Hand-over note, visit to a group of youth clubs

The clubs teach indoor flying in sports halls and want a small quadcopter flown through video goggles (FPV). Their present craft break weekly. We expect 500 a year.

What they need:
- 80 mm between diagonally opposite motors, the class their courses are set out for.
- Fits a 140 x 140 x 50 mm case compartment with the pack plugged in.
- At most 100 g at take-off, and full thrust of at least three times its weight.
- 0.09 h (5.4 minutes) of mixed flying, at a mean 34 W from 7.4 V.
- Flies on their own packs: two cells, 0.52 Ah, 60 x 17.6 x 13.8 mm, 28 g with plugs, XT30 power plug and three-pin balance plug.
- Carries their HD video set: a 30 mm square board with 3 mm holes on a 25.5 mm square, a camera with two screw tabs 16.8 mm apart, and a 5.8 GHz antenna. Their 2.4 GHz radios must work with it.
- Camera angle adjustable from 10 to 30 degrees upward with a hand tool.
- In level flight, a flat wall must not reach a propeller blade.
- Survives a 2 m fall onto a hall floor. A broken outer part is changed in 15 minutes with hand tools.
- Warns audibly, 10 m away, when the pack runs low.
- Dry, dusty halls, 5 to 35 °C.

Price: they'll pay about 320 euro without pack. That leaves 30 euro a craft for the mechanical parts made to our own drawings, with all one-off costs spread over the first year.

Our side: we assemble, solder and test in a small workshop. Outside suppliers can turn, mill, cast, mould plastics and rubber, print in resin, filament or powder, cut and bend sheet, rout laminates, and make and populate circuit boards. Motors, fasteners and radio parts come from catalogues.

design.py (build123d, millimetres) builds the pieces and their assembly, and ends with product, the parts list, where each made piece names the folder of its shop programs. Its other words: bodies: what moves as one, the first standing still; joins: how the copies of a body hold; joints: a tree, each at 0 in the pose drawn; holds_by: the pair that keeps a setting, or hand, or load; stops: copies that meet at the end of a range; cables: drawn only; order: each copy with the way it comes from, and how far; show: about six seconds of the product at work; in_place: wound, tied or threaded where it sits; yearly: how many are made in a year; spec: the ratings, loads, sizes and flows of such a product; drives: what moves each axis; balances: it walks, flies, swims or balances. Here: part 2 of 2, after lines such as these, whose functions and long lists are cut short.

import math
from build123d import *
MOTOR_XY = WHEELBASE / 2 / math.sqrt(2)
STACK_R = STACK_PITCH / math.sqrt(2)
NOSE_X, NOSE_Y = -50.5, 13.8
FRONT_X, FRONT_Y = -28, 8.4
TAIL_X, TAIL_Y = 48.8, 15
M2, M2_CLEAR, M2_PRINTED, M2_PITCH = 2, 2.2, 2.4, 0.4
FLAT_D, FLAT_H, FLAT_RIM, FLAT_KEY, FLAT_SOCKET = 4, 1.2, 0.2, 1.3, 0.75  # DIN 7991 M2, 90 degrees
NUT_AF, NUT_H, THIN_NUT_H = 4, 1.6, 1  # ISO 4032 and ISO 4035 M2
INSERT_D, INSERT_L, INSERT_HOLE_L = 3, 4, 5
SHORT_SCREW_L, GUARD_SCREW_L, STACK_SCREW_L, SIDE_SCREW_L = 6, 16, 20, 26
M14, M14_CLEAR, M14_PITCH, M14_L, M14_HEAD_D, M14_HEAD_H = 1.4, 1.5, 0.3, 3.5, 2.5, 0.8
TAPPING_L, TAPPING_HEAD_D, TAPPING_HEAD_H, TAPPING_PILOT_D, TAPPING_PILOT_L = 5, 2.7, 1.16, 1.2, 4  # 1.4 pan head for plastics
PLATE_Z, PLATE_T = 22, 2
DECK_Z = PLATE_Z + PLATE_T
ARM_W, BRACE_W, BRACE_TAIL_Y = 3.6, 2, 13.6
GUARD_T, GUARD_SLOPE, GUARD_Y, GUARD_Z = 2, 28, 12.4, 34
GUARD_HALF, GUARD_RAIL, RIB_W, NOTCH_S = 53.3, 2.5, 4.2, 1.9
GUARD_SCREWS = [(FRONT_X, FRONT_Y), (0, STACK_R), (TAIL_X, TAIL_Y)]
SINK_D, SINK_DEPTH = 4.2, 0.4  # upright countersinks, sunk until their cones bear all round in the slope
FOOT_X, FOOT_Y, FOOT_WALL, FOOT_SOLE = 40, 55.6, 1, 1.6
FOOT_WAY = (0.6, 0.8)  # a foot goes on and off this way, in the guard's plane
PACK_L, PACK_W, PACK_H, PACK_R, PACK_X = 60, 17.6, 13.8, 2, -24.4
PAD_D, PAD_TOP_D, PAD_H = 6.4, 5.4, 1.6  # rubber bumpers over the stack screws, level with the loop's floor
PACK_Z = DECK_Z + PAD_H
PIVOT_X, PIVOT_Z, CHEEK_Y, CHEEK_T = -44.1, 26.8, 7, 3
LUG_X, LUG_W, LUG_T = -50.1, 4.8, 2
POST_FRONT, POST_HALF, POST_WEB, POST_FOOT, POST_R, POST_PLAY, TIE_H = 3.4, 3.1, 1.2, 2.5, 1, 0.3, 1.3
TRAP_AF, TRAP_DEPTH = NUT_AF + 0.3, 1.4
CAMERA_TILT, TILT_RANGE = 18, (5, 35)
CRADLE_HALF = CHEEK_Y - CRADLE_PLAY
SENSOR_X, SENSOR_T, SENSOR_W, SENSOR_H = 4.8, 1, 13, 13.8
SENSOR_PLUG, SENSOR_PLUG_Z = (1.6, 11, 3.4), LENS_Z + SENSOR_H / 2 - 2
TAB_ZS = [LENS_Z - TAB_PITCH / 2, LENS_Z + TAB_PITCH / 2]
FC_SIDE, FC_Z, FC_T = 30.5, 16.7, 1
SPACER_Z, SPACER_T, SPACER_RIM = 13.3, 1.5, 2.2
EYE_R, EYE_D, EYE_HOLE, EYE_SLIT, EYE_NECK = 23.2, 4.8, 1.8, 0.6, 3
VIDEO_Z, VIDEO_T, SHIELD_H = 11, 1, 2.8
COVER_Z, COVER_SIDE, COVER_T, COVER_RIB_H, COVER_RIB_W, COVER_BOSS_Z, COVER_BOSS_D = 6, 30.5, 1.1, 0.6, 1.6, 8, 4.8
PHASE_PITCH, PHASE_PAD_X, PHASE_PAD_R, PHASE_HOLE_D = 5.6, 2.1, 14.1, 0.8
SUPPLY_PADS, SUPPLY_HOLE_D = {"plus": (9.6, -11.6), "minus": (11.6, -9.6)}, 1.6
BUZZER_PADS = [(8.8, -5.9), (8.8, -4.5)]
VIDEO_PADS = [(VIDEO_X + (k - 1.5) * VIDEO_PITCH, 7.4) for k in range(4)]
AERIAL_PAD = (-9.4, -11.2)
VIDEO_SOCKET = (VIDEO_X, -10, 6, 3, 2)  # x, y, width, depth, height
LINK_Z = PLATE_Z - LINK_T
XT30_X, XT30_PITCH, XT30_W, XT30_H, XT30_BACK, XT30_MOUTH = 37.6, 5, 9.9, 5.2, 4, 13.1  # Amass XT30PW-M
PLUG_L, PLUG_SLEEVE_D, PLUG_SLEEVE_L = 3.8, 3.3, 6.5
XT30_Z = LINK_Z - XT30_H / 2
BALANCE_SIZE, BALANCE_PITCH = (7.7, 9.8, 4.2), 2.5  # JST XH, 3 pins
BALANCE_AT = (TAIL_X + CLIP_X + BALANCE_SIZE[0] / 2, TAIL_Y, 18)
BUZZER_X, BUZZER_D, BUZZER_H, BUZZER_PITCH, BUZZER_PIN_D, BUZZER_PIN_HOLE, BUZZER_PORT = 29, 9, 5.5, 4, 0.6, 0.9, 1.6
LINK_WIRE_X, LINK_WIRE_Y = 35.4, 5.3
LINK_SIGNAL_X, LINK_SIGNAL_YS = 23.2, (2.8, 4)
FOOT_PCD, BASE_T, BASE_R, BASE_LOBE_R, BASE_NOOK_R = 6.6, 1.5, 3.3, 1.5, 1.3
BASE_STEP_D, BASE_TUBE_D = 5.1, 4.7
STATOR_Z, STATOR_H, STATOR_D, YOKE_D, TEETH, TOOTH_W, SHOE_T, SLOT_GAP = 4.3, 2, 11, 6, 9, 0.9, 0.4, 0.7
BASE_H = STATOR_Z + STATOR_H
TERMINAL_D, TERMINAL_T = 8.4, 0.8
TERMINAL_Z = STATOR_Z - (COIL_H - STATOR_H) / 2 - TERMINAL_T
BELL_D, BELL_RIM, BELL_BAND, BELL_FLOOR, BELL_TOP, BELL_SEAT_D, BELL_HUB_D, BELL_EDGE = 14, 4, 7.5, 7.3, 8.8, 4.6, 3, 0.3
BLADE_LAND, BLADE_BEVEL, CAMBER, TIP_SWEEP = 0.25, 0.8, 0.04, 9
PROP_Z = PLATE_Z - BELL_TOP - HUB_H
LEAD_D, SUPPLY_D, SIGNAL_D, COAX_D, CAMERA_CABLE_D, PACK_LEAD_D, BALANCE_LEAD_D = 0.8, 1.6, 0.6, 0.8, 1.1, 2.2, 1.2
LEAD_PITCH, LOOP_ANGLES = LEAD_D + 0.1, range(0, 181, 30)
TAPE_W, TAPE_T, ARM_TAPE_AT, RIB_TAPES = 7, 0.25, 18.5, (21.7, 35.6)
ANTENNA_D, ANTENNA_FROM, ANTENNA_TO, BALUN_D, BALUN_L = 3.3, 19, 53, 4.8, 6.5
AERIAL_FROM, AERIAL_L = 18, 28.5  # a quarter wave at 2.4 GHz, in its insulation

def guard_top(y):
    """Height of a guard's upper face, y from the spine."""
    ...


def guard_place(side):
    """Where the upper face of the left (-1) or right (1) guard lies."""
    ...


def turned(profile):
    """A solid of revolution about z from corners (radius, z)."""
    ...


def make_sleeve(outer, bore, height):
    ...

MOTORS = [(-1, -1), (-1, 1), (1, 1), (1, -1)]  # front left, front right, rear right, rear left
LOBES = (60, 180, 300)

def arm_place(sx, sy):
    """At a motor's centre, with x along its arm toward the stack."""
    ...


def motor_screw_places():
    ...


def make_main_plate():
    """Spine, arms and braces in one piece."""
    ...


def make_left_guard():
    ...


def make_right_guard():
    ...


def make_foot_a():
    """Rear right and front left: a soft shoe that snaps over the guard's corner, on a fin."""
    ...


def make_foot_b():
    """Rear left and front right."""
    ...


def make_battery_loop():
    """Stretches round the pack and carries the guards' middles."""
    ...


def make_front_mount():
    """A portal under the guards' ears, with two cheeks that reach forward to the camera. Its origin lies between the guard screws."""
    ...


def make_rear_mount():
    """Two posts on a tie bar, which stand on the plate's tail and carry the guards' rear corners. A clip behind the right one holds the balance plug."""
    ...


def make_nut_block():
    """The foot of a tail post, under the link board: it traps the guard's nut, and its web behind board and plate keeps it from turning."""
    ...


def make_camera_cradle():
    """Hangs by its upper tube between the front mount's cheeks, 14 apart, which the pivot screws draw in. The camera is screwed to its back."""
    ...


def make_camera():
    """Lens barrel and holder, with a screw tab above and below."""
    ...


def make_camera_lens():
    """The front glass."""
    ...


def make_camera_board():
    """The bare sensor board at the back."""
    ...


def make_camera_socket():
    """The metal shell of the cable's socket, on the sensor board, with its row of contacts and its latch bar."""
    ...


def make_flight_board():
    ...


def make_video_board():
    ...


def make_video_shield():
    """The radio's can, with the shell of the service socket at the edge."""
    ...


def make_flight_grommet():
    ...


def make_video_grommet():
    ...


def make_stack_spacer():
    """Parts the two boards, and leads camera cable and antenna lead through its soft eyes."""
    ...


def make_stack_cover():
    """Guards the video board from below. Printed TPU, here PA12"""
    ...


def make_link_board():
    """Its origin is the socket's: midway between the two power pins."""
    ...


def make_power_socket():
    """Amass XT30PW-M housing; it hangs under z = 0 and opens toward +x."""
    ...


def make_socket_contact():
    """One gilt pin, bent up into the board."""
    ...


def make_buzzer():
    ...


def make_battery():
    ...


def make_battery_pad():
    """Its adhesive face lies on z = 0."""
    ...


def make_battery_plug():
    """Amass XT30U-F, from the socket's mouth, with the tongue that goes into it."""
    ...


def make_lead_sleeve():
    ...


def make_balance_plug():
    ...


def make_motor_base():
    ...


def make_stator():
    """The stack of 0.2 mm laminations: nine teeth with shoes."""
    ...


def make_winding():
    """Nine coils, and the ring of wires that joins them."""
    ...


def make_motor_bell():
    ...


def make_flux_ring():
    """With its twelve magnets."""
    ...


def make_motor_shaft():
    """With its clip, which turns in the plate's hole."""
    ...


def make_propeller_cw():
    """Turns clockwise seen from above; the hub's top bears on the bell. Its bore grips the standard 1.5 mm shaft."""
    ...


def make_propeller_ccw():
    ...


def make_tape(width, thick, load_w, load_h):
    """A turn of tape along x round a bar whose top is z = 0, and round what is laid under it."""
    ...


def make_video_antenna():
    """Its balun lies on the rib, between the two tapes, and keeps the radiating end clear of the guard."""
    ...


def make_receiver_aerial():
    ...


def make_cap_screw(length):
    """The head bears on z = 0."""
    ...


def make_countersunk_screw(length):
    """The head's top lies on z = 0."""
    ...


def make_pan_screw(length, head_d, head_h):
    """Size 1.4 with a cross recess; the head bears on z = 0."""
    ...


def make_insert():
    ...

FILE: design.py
def make_nut(height):
    with BuildPart() as nut:
        with BuildSketch():
            RegularPolygon(NUT_AF / 2, 6, major_radius=False)
        extrude(amount=height)
        add(turned([(M2 / 2, 0), (NUT_AF / 2, 0), (0.6 * NUT_AF, 0.25), (0.6 * NUT_AF, height - 0.25), (NUT_AF / 2, height), (M2 / 2, height)]), mode=Mode.INTERSECT)
    return nut.part


# ======== Places

STACK = Rot(0, 0, 45)
CAMERA = Pos(PIVOT_X, 0, PIVOT_Z) * Rot(0, CAMERA_TILT, 0)
SOCKET = Pos(XT30_X, 0, LINK_Z)
PLUG = Pos(XT30_X + XT30_MOUTH, 0, XT30_Z)
MOTOR_PLACES = [Pos(0, 0, PLATE_Z) * arm_place(*m) * Rot(180, 0, 0) for m in MOTORS]
BLADE_TIPS = [-23, -23, 109, -74]
ROTOR_PLACES = [Pos(sx * MOTOR_XY, sy * MOTOR_XY, PROP_Z) * Rot(0, 0, tip - sx * sy * TIP_SWEEP) for (sx, sy), tip in zip(MOTORS, BLADE_TIPS)]
STACK_SCREWS = [(-STACK_R, 0), (STACK_R, 0), (0, -STACK_R), (0, STACK_R)]
HEAD_DROP = SINK_DEPTH + (SINK_D - FLAT_D) / 2 - FLAT_RIM  # of a guard's screw, under the upper face
SIDES = (-1, 1)

if __name__ == "__main__":
    base, stator, winding, bell, ring, shaft = make_motor_base(), make_stator(), make_winding(), make_motor_bell(), make_flux_ring(), make_motor_shaft()
    prop_cw, prop_ccw, foot_a, foot_b = make_propeller_cw(), make_propeller_ccw(), make_foot_a(), make_foot_b()
    flight_grommet, video_grommet, contact, sleeve = make_flight_grommet(), make_video_grommet(), make_socket_contact(), make_lead_sleeve()
    nut, thin_nut, nut_block, insert, pad = make_nut(NUT_H), make_nut(THIN_NUT_H), make_nut_block(), make_insert(), make_battery_pad()
    guard_screw, side_screw, stack_screw = (make_countersunk_screw(length) for length in (GUARD_SCREW_L, SIDE_SCREW_L, STACK_SCREW_L))
    short_screw, motor_screw = make_cap_screw(SHORT_SCREW_L), make_pan_screw(M14_L, M14_HEAD_D, M14_HEAD_H)
    camera_screw = make_pan_screw(TAPPING_L, TAPPING_HEAD_D, TAPPING_HEAD_H)
    terminal_ring = make_sleeve(TERMINAL_D, BASE_STEP_D, TERMINAL_T)
    arm_tape = make_tape(ARM_W, PLATE_T, 3 * LEAD_PITCH + 0.2, LEAD_D + 0.2)
    aerial_tape, antenna_tape = make_tape(RIB_W, GUARD_T, 2 * COAX_D, COAX_D), make_tape(RIB_W, GUARD_T, ANTENNA_D, (BALUN_D + ANTENNA_D) / 2)
    assembly = Compound(children=[
        Pos(0, 0, PLATE_Z) * make_main_plate(),  # Main plate-1
        guard_place(-1) * Pos(0, 0, -GUARD_T) * make_left_guard(),  # Left guard-1
        guard_place(1) * Pos(0, 0, -GUARD_T) * make_right_guard(),  # Right guard-1
        *[Rot(0, 0, a) * Pos(FOOT_X, FOOT_Y) * foot_a for a in (0, 180)],  # Foot A
        *[Rot(0, 0, a) * Pos(FOOT_X, -FOOT_Y) * foot_b for a in (0, 180)],  # Foot B
        Pos(FRONT_X, 0, DECK_Z) * make_front_mount(),  # Front mount-1
        Pos(0, 0, DECK_Z) * make_battery_loop(),  # Battery loop-1
        Pos(TAIL_X, 0, DECK_Z) * make_rear_mount(),  # Rear mount-1
        *[Pos(TAIL_X, side * TAIL_Y, LINK_Z - POST_FOOT) * nut_block for side in SIDES],  # Nut block
        *[Pos(x, side * y, guard_top(y) - HEAD_DROP) * guard_screw for x, y in (GUARD_SCREWS[0], GUARD_SCREWS[2]) for side in SIDES],  # Guard screw
        *[Pos(0, side * STACK_R, guard_top(STACK_R) - HEAD_DROP) * side_screw for side in SIDES],  # Side screw
        *[Pos(side * STACK_R, 0, DECK_Z) * stack_screw for side in SIDES],  # Stack screw
        *[Pos(NOSE_X, side * NOSE_Y, DECK_Z + LUG_T) * short_screw for side in SIDES],  # Nose screw
        *[Pos(x, y, PLATE_Z - NUT_H) * nut for x, y in STACK_SCREWS],  # Nut
        *[Pos(x, side * y, PLATE_Z - NUT_H) * nut for x, y in ((NOSE_X, NOSE_Y), (FRONT_X, FRONT_Y)) for side in SIDES],  # Nut
        *[Pos(TAIL_X, side * TAIL_Y, LINK_Z - POST_FOOT + TRAP_DEPTH - NUT_H) * nut for side in SIDES],  # Nut
        *[Pos(x, y, COVER_Z - THIN_NUT_H) * thin_nut for x, y in STACK_SCREWS],  # Thin nut
        CAMERA * make_camera_cradle(),  # Camera cradle-1
        CAMERA * make_camera(),  # Camera-1
        CAMERA * make_camera_lens(),  # Camera lens-1
        CAMERA * make_camera_board(),  # Camera board-1
        CAMERA * make_camera_socket(),  # Camera socket-1
        *[CAMERA * Pos(SENSOR_X, 0, z) * Rot(0, 90, 0) * camera_screw for z in TAB_ZS],  # Camera screw
        *[CAMERA * Pos(0, side * CRADLE_HALF, 0) * Rot(-side * 90, 0, 0) * insert for side in SIDES],  # Insert
        *[CAMERA * Rot(-side * 90, 0, 0) * Pos(0, 0, CHEEK_Y + CHEEK_T) * short_screw for side in SIDES],  # Pivot screw
        Pos(0, 0, FC_Z) * STACK * make_flight_board(),  # Flight board-1
        *[Pos(x, y, SPACER_Z + SPACER_T) * flight_grommet for x, y in STACK_SCREWS],  # Flight grommet
        Pos(0, 0, SPACER_Z) * STACK * make_stack_spacer(),  # Stack spacer-1
        Pos(0, 0, VIDEO_Z) * STACK * make_video_board(),  # Video board-1
        Pos(0, 0, VIDEO_Z) * STACK * make_video_shield(),  # Video shield-1
        *[Pos(x, y, COVER_BOSS_Z) * video_grommet for x, y in STACK_SCREWS],  # Video grommet
        Pos(0, 0, COVER_Z) * STACK * make_stack_cover(),  # Stack cover-1
        SOCKET * make_link_board(),  # Link board-1
        SOCKET * make_power_socket(),  # Power socket-1
        *[SOCKET * Pos(0, side * XT30_PITCH / 2) * contact for side in SIDES],  # Socket contact
        Pos(BUZZER_X, 0, LINK_Z) * make_buzzer(),  # Buzzer-1
        Pos(PACK_X, 0, PACK_Z + PACK_H / 2) * make_battery(),  # Battery-1
        *[Pos(side * STACK_R, 0, DECK_Z) * Rot(180, 0, 0) * pad for side in SIDES],  # Battery pad
        PLUG * make_battery_plug(),  # Battery plug-1
        PLUG * Pos(PLUG_L, -XT30_PITCH / 2) * sleeve,  # Red sleeve-1
        PLUG * Pos(PLUG_L, XT30_PITCH / 2) * sleeve,  # Black sleeve-1
        Pos(*BALANCE_AT) * make_balance_plug(),  # Balance plug-1
        guard_place(1) * Pos(0, ANTENNA_FROM, -GUARD_T - BALUN_D / 2) * make_video_antenna(),  # Video antenna-1
        guard_place(-1) * Pos(0, -AERIAL_FROM - AERIAL_L, -GUARD_T - COAX_D / 2) * make_receiver_aerial(),  # Receiver aerial-1
        *[guard_place(1) * Pos(0, s) * Rot(0, 0, 90) * antenna_tape for s in RIB_TAPES],  # Antenna tape
        *[guard_place(-1) * Pos(0, -s) * Rot(0, 0, 90) * aerial_tape for s in RIB_TAPES],  # Aerial tape
        *[Pos(0, 0, DECK_Z) * arm_place(*m) * Pos(ARM_TAPE_AT, 0) * arm_tape for m in MOTORS],  # Arm tape
        *[motor * base for motor in MOTOR_PLACES],  # Motor base
        *[Pos(0, 0, DECK_Z) * place * motor_screw for place in motor_screw_places()],  # Motor screw
        *[motor * Pos(0, 0, STATOR_Z) * stator for motor in MOTOR_PLACES],  # Stator
        *[motor * Pos(0, 0, STATOR_Z) * winding for motor in MOTOR_PLACES],  # Winding
        *[motor * Pos(0, 0, TERMINAL_Z) * terminal_ring for motor in MOTOR_PLACES],  # Terminal ring
        *[motor * bell for motor in MOTOR_PLACES],  # Motor bell
        *[motor * Pos(0, 0, BELL_RIM) * ring for motor in MOTOR_PLACES],  # Flux ring
        *[motor * shaft for motor in MOTOR_PLACES],  # Motor shaft
        *[place * prop_cw for place in ROTOR_PLACES[0::2]],  # Propeller CW
        *[place * prop_ccw for place in ROTOR_PLACES[1::2]],  # Propeller CCW
    ])


# ======== Product

def copies(name, count, first=1):
    return [f"{name}-{k}" for k in range(first, first + count)]


def bought(name, material, finish, grams, **more):
    return {"bought": name, "material": material, "finish": finish, "grams": grams, **more}


def screw(name, d, pitch, length, grams, head=0):
    thread = {"male": True, "d": d, "pitch": pitch, "from": [0, 0, -head], "to": [0, 0, -length]}
    return bought(f"{name} M{d}x{length}, fully threaded, thread lock", "alloy steel", "blackened steel", grams, threads=[thread])


def countersunk_screw(length, grams):
    return screw("countersunk socket screw DIN 7991", M2, M2_PITCH, length, grams, FLAT_H)


def at(place, *point):
    return tuple((place * Pos(*point)).position)


def cable(d, finish, points, start, end, first="frame"):
    """A smooth run through points, which leaves the first along start and reaches the last along end."""
    spots = [Vector(p) for p in points]
    ways = [Vector(start), *((b - a).normalized() + (c - b).normalized() for a, b, c in zip(spots, spots[1:], spots[2:])), Vector(end)]
    return {"d": d, "finish": finish, "through": [[first if k == 0 else "frame", list(p), list(w.normalized())] for k, (p, w) in enumerate(zip(spots, ways))]}


def motor_leads(sx, sy):
    """Three phases: from the terminal ring, under the arm and through its tape, along the flight board's edge and down into their holes."""
    arm, under, leads = arm_place(1, -1), PLATE_Z - LEAD_D / 2 - 0.1, []
    run = [(TERMINAL_D / 2 - 0.4, PLATE_Z - TERMINAL_Z + LEAD_D / 2), (10.5, under), (ARM_TAPE_AT - TAPE_W / 2, under), (ARM_TAPE_AT + TAPE_W / 2 - 1, under),
           (ARM_TAPE_AT + TAPE_W / 2, under)]
    flip = lambda p: (sx * p[0], -sy * p[1], p[2])
    for k, bend in zip((-1, 0, 1), [(-10.3, -17.8), (-8.7, -17.4), (-6.9, -17.6)]):
        hole = k * PHASE_PITCH + sx * sy * PHASE_PAD_X
        fall = [(*bend, 21.2), (hole - 1.2, -PHASE_PAD_R - 0.9, 20.1), (hole, -PHASE_PAD_R, FC_Z + FC_T)]
        points = [at(arm, x, -k * LEAD_PITCH, z) for x, z in run] + [at(STACK, *p) for p in fall]
        leads.append(cable(LEAD_D, "black rubber", [flip(p) for p in points], flip((-0.94, 0.34, 0.2)), DOWN))
    return leads


def supply_wire(side, pole, finish):
    z = FC_Z - SUPPLY_D / 2
    points = [(LINK_WIRE_X, side * LINK_WIRE_Y, LINK_Z - SUPPLY_D / 2), (BUZZER_X, side * 6.3, 19.5), (22.4, side * 6.9, 17.3), (18.3, side * 4.8, z), at(STACK, *SUPPLY_PADS[pole], z)]
    return cable(SUPPLY_D, finish, points, (-1, 0, -0.05), (-1, -side, 0))


def buzzer_wire(y, pad):
    points = [(LINK_SIGNAL_X, y, LINK_Z - SIGNAL_D / 2), (STACK_R, y, 20.1), (13.4, y, 19.6), at(STACK, *pad, FC_Z + FC_T + SIGNAL_D / 2)]
    return cable(SIGNAL_D, "black rubber", points, (-1, 0, 0), (-1, -0.3, -0.5))


def video_wire(x, y, finish):
    """It doubles back across the video board, so that this can be swung out to reach the plug."""
    top, low = FC_Z - SIGNAL_D / 2, VIDEO_Z + VIDEO_T + 0.5
    r = (top - low) / 2
    loop = [at(STACK, x, y + r * math.sin(math.radians(a)), low + r + r * math.cos(math.radians(a))) for a in LOOP_ANGLES]
    slack = [at(STACK, x, along, low) for along in (y - r, VIDEO_SOCKET[1] + VIDEO_SOCKET[3] / 2)]
    return cable(SIGNAL_D, finish, loop + slack, (-1, 1, 0), (1, -1, 0))


def pack_lead(d, finish, y_from, z_from, end):
    """From the pack's rear end, between the tail posts and round to a plug."""
    x, y, z = end
    r = (z_from - z) / 2
    loop = [(x + r * math.sin(math.radians(a)), y_from + (y - y_from) * (1 - math.cos(math.radians(a))) / 2, z + r + r * math.cos(math.radians(a))) for a in LOOP_ANGLES]
    return cable(d, finish, [(PACK_X + PACK_L, y_from, z_from), (x - r, y_from, z_from)] + loop, (1, 0, 0), (-1, 0, 0))


def under_rib(side, s, depth):
    return at(guard_place(side), 0, side * s, -GUARD_T - depth)


def rotor_copies(k):
    return [f"{piece}-{k + 1}" for piece in ("Motor bell", "Flux ring", "Motor shaft")]


def motor_copies(k):
    return [f"{piece}-{k + 1}" for piece in ("Motor base", "Stator", "Winding", "Terminal ring")] + rotor_copies(k)


def put(names, way, travel):
    return {"put": [names] if isinstance(names, str) else names, "from": list(way), "travel": travel}


def way_of(place, *direction):
    return tuple(Vector(at(place, *direction)) - place.position)


def guard_steps(name, side, feet):
    out = [way_of(guard_place(side), sx * FOOT_WAY[0], side * FOOT_WAY[1], 0) for sx in (1, -1)]
    steps = [{"put": [f"{name}-1"]}, *[put(foot, way, 10) for foot, way in zip(feet, out)]]
    return [{"group": name, "steps": steps}, put(f"@{name}", way_of(guard_place(side), 0, 0, 1), 25)]


UP, DOWN, AFT, LEFT, RIGHT = (0, 0, 1), (0, 0, -1), (1, 0, 0), (0, -1, 0), (0, 1, 0)
ROTORS = ["front left rotor", "front right rotor", "rear right rotor", "rear left rotor"]
PROPELLERS = ["Propeller CW-1", "Propeller CCW-1", "Propeller CW-2", "Propeller CCW-2"]
CAMERA_UNIT = "HD FPV camera module, 1/2 inch sensor, 118 degrees"
VIDEO_UNIT = "HD video transmitter board 5.8 GHz, 3.7 to 13.2 V, 4 W, 25.5 mm holes"
PACK_UNIT = "LiPo battery 2S 7.4 V 0.52 Ah 95C, with XT30 plug and balance plug"
SOCKET_UNIT = "XT30PW-M power socket, 15 A, 30 A peak"
MOTOR_UNIT = "brushless motor 1102, 14000 KV, 7.4 V 6 A, ball bearings, balanced, 1.5 shaft, with three leads"
PROPELLER = "three-blade propeller 45 mm for a 1.5 shaft"
TAPE = "adhesive cloth tape, 7 mm"
CAMERA_COPIES = ["Camera-1", "Camera lens-1", "Camera board-1", "Camera socket-1"]
PACK_COPIES = ["Battery-1", "Battery plug-1", "Red sleeve-1", "Black sleeve-1", "Balance plug-1"]
SPIN = [-1, 1, -1, 1]
MOTOR_THREADS = [{"male": False, "d": M14, "pitch": M14_PITCH, "from": list(at(Rot(0, 0, a), FOOT_PCD / 2, 0, 0)), "to": list(at(Rot(0, 0, a), FOOT_PCD / 2, 0, BASE_T))} for a in LOBES]

product = {
    "name": "Indoor FPV quadcopter drone, 80 mm, 2S",
    "yearly": 500,
    "pieces": {
        "Main plate": {"folder": "main_plate", "material": "FR4", "finish": "#1c1c1e plastic"},
        "Left guard": {"folder": "left_guard", "material": "FR4", "finish": "#3c3a3d plastic"},
        "Right guard": {"folder": "right_guard", "material": "FR4", "finish": "#3c3a3d plastic"},
        "Foot A": {"folder": "foot_a", "material": "TPU", "finish": "black plastic"},
        "Foot B": {"folder": "foot_b", "material": "TPU", "finish": "black plastic"},
        "Battery loop": {"folder": "battery_loop", "material": "TPU", "finish": "black plastic"},
        "Front mount": {"folder": "front_mount", "material": "PA12", "finish": "black plastic"},
        "Rear mount": {"folder": "rear_mount", "material": "PA12", "finish": "black plastic"},
        "Nut block": {"folder": "nut_block", "material": "PA12", "finish": "black plastic"},
        "Camera cradle": {"folder": "camera_cradle", "material": "PA12", "finish": "black plastic"},
        "Stack spacer": {"folder": "stack_spacer", "material": "rubber EPDM", "finish": "black rubber"},
        "Stack cover": {"folder": "stack_cover", "material": "PA12", "finish": "black plastic"},
        "Flight board": {"folder": "flight_board", "material": "FR4", "finish": "black plastic"},
        "Link board": {"folder": "link_board", "material": "FR4", "finish": "black plastic"},
        # A motor weighs 2.85 g, bearings and magnets included
        "Motor base": bought(MOTOR_UNIT, "aluminium", "#b01e5e anodised", 0.45, threads=MOTOR_THREADS),
        "Stator": bought(MOTOR_UNIT, "silicon steel", "dark grey paint", 0.6),
        "Winding": bought(MOTOR_UNIT, "copper", "copper", 0.5),
        "Terminal ring": bought(MOTOR_UNIT, "FR4", "black plastic", 0.05),
        "Motor bell": bought(MOTOR_UNIT, "aluminium", "#3f93ab anodised", 0.35),
        "Flux ring": bought(MOTOR_UNIT, "steel and neodymium", "nickel", 0.7),
        "Motor shaft": bought(MOTOR_UNIT, "hardened stainless steel", "stainless steel", 0.2),
        "Propeller CW": bought(f"{PROPELLER}, clockwise", "PC", "#343438 clear", 0.45),
        "Propeller CCW": bought(f"{PROPELLER}, anticlockwise", "PC", "#343438 clear", 0.45),
        "Motor screw": screw("cross-recessed pan head screw", M14, M14_PITCH, M14_L, 0.06),
        "Stack screw": countersunk_screw(STACK_SCREW_L, 0.42),
        "Guard screw": countersunk_screw(GUARD_SCREW_L, 0.34),
        "Side screw": countersunk_screw(SIDE_SCREW_L, 0.53),
        "Pivot screw": screw("cap head socket screw", M2, M2_PITCH, SHORT_SCREW_L, 0.24),
        "Nose screw": screw("cap head socket screw", M2, M2_PITCH, SHORT_SCREW_L, 0.24),
        "Camera screw": {"bought": f"TAPPING {M14}x{TAPPING_L}", "finish": "blackened steel"},
        "Nut": {"bought": "ISO4032 M2", "finish": "blackened steel"},
        "Thin nut": {"bought": "ISO4035 M2", "finish": "blackened steel"},
        "Insert": {"bought": f"INSERT M2x{INSERT_L}"},
        "Flight grommet": bought("silicone damping grommet M2, 4.5 x 5.6, for a 3 mm hole", "silicone", "#c0281e rubber", 0.07),
        "Video grommet": bought("silicone damping grommet M2, 4.5 x 5.3, for a 3 mm hole", "silicone", "#a8a8b0 rubber", 0.06),
        "Camera": bought(CAMERA_UNIT, "PC", "black plastic", 1.8),
        "Camera lens": bought(CAMERA_UNIT, "glass", "#1a2238 plastic", 0.2),
        "Camera board": bought(CAMERA_UNIT, "FR4", "#7a5520 plastic", 0.55),
        "Camera socket": bought(CAMERA_UNIT, "nickel silver", "nickel", 0.15),
        "Video board": bought(VIDEO_UNIT, "FR4", "#26221c plastic", 4),
        "Video shield": bought(VIDEO_UNIT, "nickel silver", "nickel", 1.2),
        "Video antenna": bought("sleeve dipole antenna 5.8 GHz with U.FL lead", "TPU and copper", "black plastic", 0.7),
        "Receiver aerial": bought("wire antenna 2.4 GHz with coaxial lead", "copper", "light grey plastic", 0.1),
        "Power socket": bought(SOCKET_UNIT, "PA6", "#2a2a2c plastic", 0.4),
        "Socket contact": bought(SOCKET_UNIT, "brass", "gold", 0.4),
        "Buzzer": bought("active magnetic buzzer 9 x 5.5, 5 V 30 mA", "PBT", "black plastic", 0.7),
        "Battery": bought(PACK_UNIT, "lithium polymer", "#2c2c30 plastic", 26.5),
        "Battery pad": {"bought": f"FOOT {PAD_D}x{PAD_H}", "finish": "black rubber"},
        "Battery plug": bought(PACK_UNIT, "PA6", "#e8b81e plastic", 0.9),
        "Red sleeve": bought(PACK_UNIT, "polyolefin", "#d8342a plastic", 0.1),
        "Black sleeve": bought(PACK_UNIT, "polyolefin", "black plastic", 0.1),
        "Balance plug": bought(PACK_UNIT, "PA6", "white plastic", 0.3),
        "Arm tape": bought(TAPE, "fabric", "black fabric", 0.02),
        "Antenna tape": bought(TAPE, "fabric", "black fabric", 0.03),
        "Aerial tape": bought(TAPE, "fabric", "black fabric", 0.02),
    },
    "bodies": {"frame": ["Main plate-1"], **{name: [*rotor_copies(k), PROPELLERS[k]] for k, name in enumerate(ROTORS)},
               "camera": ["Camera cradle-1", *CAMERA_COPIES, *copies("Camera screw", 2), *copies("Insert", 2), *copies("Pivot screw", 2)]},
    # The pack needs no join: the loop is stretched round it
    "joins": [*[[propeller, shaft, "press"] for propeller, shaft in zip(PROPELLERS, copies("Motor shaft", 4))],
              ["Foot A-1", "Right guard-1", "snap"], ["Foot B-2", "Right guard-1", "snap"], ["Foot B-1", "Left guard-1", "snap"], ["Foot A-2", "Left guard-1", "snap"],
              ["Balance plug-1", "Rear mount-1", "snap"],
              *[[insert, "Camera cradle-1", "press"] for insert in copies("Insert", 2)],  # the inserts are melted in
              *[[pad, "Main plate-1", "glue"] for pad in copies("Battery pad", 2)], ["Video shield-1", "Video board-1", "solder"],
              *[[part, "Link board-1", "solder"] for part in ("Buzzer-1", *copies("Socket contact", 2))],
              *[[tape, "Main plate-1", "glue"] for tape in copies("Arm tape", 4)],
              *[[tape, other, "glue"] for tape in copies("Aerial tape", 2) for other in ("Left guard-1", "Receiver aerial-1")],
              *[[tape, other, "glue"] for tape in copies("Antenna tape", 2) for other in ("Right guard-1", "Video antenna-1")]],
    "joints": [*[{"name": name, "type": "hinge", "on": "frame", "moves": name, "at": list(at(place, 0, 0, BASE_H / 2)), "axis": list(UP)} for name, place in zip(ROTORS, MOTOR_PLACES)],
               {"name": "camera tilt", "type": "hinge", "on": "frame", "moves": "camera", "at": [PIVOT_X, 0, PIVOT_Z], "axis": [0, 1, 0],
                "range": [end - CAMERA_TILT for end in TILT_RANGE], "holds_by": ["Pivot screw-1", "Front mount-1"]}],
    "stops": [{"joint": "camera tilt", "at": end - CAMERA_TILT, "between": ["Camera cradle-1", "Front mount-1"]} for end in TILT_RANGE],
    # 0.68 mN m for each ampere: 3 A lasting, 6 A in bursts, up to 65,000 rpm. The propeller takes 1.5 A at 29,000 rpm in a hover,
    # and 5.5 A at 54,000 rpm at full throttle, where it lifts 0.72 N: 3.5 times the weight in all.
    "drives": [{"joint": name, "by": [f"Stator-{k + 1}", f"Flux ring-{k + 1}"], "rated": 0.002, "peak": 0.004, "speed": 65000 * 6, "brake": False} for k, name in enumerate(ROTORS)],
    "balances": True,
    # Rails:
    #   VBAT 7.4 V (8.7 full), 3.5 A in a hover, 22 A in bursts: pack, XT30, two 15 A fuses side by side on the link board, two 20 AWG wires, flight board.
    #     The plug is the only isolator. The pack has no cut-off, which would drop the craft: the controller measures it, sounds the buzzer at 7 V and lands the craft at a lower voltage, set by test.
    #   9 V, 0.5 A: step-up converter on the flight board, for the video board, which feeds the camera through its micro-coaxial cable.
    #   3.3 V, 0.3 A: step-down converter on the flight board, for controller, inertial sensor and receiver. It is fed through diodes from VBAT or from the
    #     service socket's 5 V, so that the craft is set up with the pack out, and motors and video dead.
    #   3.3 V, 30 mA: linear regulator from VBAT, for the four drive controllers.
    # Each motor: a controller and three 12 A half bridges, each with a push-pull gate driver on VBAT, on the flight board; three leads under its arm.
    #   Back-EMF gives its position; it brakes electrically.
    # Buzzer: fed from VBAT on the link board, switched by a transistor on the flight board through two wires. Stop: the radio's disarm switch or loss of signal, through the aerial on the left guard.
    "cables": [
        *[lead for motor in MOTORS for lead in motor_leads(*motor)],
        supply_wire(-1, "plus", "#d8342a rubber"), supply_wire(1, "minus", "black rubber"),
        *[buzzer_wire(y, pad) for y, pad in zip(LINK_SIGNAL_YS, BUZZER_PADS)],
        *[video_wire(x, y, finish) for (x, y), finish in zip(VIDEO_PADS, ("#d8342a rubber", "black rubber", "white rubber", "grey rubber"))],
        *[pack_lead(PACK_LEAD_D, finish, side * XT30_PITCH / 2, PACK_Z + PACK_H / 2, at(PLUG, PLUG_L + PLUG_SLEEVE_L, side * XT30_PITCH / 2, 0))
          for side, finish in ((-1, "#d8342a rubber"), (1, "black rubber"))],
        *[pack_lead(BALANCE_LEAD_D, finish, 6 + k * (BALANCE_LEAD_D + 0.1), PACK_Z + 3, at(Pos(*BALANCE_AT), BALANCE_SIZE[0] / 2, k * BALANCE_PITCH, 0))
          for k, finish in ((-1, "#d8342a rubber"), (0, "white rubber"), (1, "black rubber"))],
        cable(CAMERA_CABLE_D, "black rubber", [at(CAMERA, SENSOR_X + SENSOR_T + SENSOR_PLUG[0], 0, SENSOR_PLUG_Z), (-33, 1.5, 20.3), (-27.4, 1.2, 19.8), (-24.1, 0.3, 16.9),
                                               (-EYE_R, 0, SPACER_Z + SPACER_T / 2), (-22, -1.9, 10.9), (-18.6, -3.9, 9.8), at(STACK, -9.5, 7, 9.9)],
              way_of(CAMERA, 1, 0, 0), (1, 0.6, 0), "camera"),
        cable(COAX_D, "black rubber", [under_rib(1, ANTENNA_FROM, BALUN_D / 2), (0, 23.5, 20.5), (0, 22.7, 16.6), (0, EYE_R, SPACER_Z), (1.8, 21.8, 10.5), (3.9, 18, 10), at(STACK, 13.9, 7, 10)],
              way_of(guard_place(1), 0, -1, 0), (-0.1, -1, 0)),
        cable(COAX_D, "light grey rubber", [*[at(STACK, AERIAL_PAD[0], y, FC_Z + FC_T + COAX_D / 2) for y in (AERIAL_PAD[1], -FC_SIDE / 2)], (3.8, -20.9, 18.3), (0.4, -24.6, 23.4),
                                            under_rib(-1, AERIAL_FROM, COAX_D / 2)],
              way_of(STACK, 0, -1, 0), way_of(guard_place(-1), 0, -1, 0)),
    ],
    # Every machine screw and nut is set with medium thread locker. Motors, link board and aerial are soldered to the bare flight board on the bench, with leads
    # cut to length, and this loom goes onto the frame in one move. A motor is changed from below, where its plated holes lie open once the video board is off.
    # A propeller is pressed on with the shaft's other end supported through the plate, and pulled off with the bell held.
    "order": [
        {"put": ["Main plate-1"]},
        put(copies("Stack screw", 2), UP, 25), put(copies("Nut", 2), DOWN, 22),
        {"group": "nose", "steps": [{"put": ["Camera cradle-1"]}, put("Insert-1", LEFT, 8), put("Insert-2", RIGHT, 8), put(CAMERA_COPIES, way_of(CAMERA, 1, 0, 0), 14),
                                    put(copies("Camera screw", 2), way_of(CAMERA, 1, 0, 0), 8), put("Front mount-1", UP, 15), put("Pivot screw-1", LEFT, 10),
                                    put("Pivot screw-2", RIGHT, 10)]},
        put("@nose", UP, 25), put(copies("Nose screw", 2), UP, 10), put(copies("Nut", 2, 5), DOWN, 5), put(["Battery loop-1", "Rear mount-1"], UP, 10),
        *guard_steps("Left guard", -1, ["Foot B-1", "Foot A-2"]), *guard_steps("Right guard", 1, ["Foot A-1", "Foot B-2"]),
        put(copies("Side screw", 2), UP, 32), put(copies("Nut", 2, 3), DOWN, 22), put(copies("Guard screw", 4), UP, 22), put(copies("Nut", 2, 7), DOWN, 5),
        {"group": "link", "steps": [{"put": ["Link board-1"]}, put(["Power socket-1", *copies("Socket contact", 2)], DOWN, 6), put("Buzzer-1", DOWN, 6)]},
        {"group": "flight board", "steps": [{"put": ["Flight board-1"]}, put(copies("Flight grommet", 4), UP, 7)]},
        put(["@flight board", "@link", *[copy for k in range(4) for copy in motor_copies(k)]], DOWN, 22),
        put(copies("Motor screw", 12), UP, 6), put(copies("Nut block", 2), DOWN, 8), put(copies("Nut", 2, 9), DOWN, 5), put("Stack spacer-1", DOWN, 15),
        {"group": "video board", "steps": [{"put": ["Video board-1", "Video shield-1"]}, put(copies("Video grommet", 4), DOWN, 7)]},
        put("@video board", DOWN, 15), put("Stack cover-1", DOWN, 10), put(copies("Thin nut", 4), DOWN, 5),
        put("Video antenna-1", way_of(guard_place(1), 0, 1, -1), 10), put("Receiver aerial-1", way_of(guard_place(-1), 0, -1, -1), 10),
        {"put": [*copies("Arm tape", 4), *copies("Antenna tape", 2), *copies("Aerial tape", 2)], "in_place": "wound"},
        put(copies("Battery pad", 2), UP, 15), put(PROPELLERS, DOWN, 15), put(PACK_COPIES, AFT, 85),
    ],
    "show": [{"move": {"camera tilt": TILT_RANGE[1] - CAMERA_TILT}, "seconds": 1},
             {"move": {name: 360 * spin for name, spin in zip(ROTORS, SPIN)}, "seconds": 1.5},
             {"move": {name: 2880 * spin for name, spin in zip(ROTORS, SPIN)}, "seconds": 3, "steady": True},
             {"move": {"camera tilt": 0}, "seconds": 0.7}],
    "spec": {"grams": 85, "volts": 7.4, "watts": 34, "run_hours": 0.09, "mates": [["Main plate-1", "holes 25.5"]]},
}
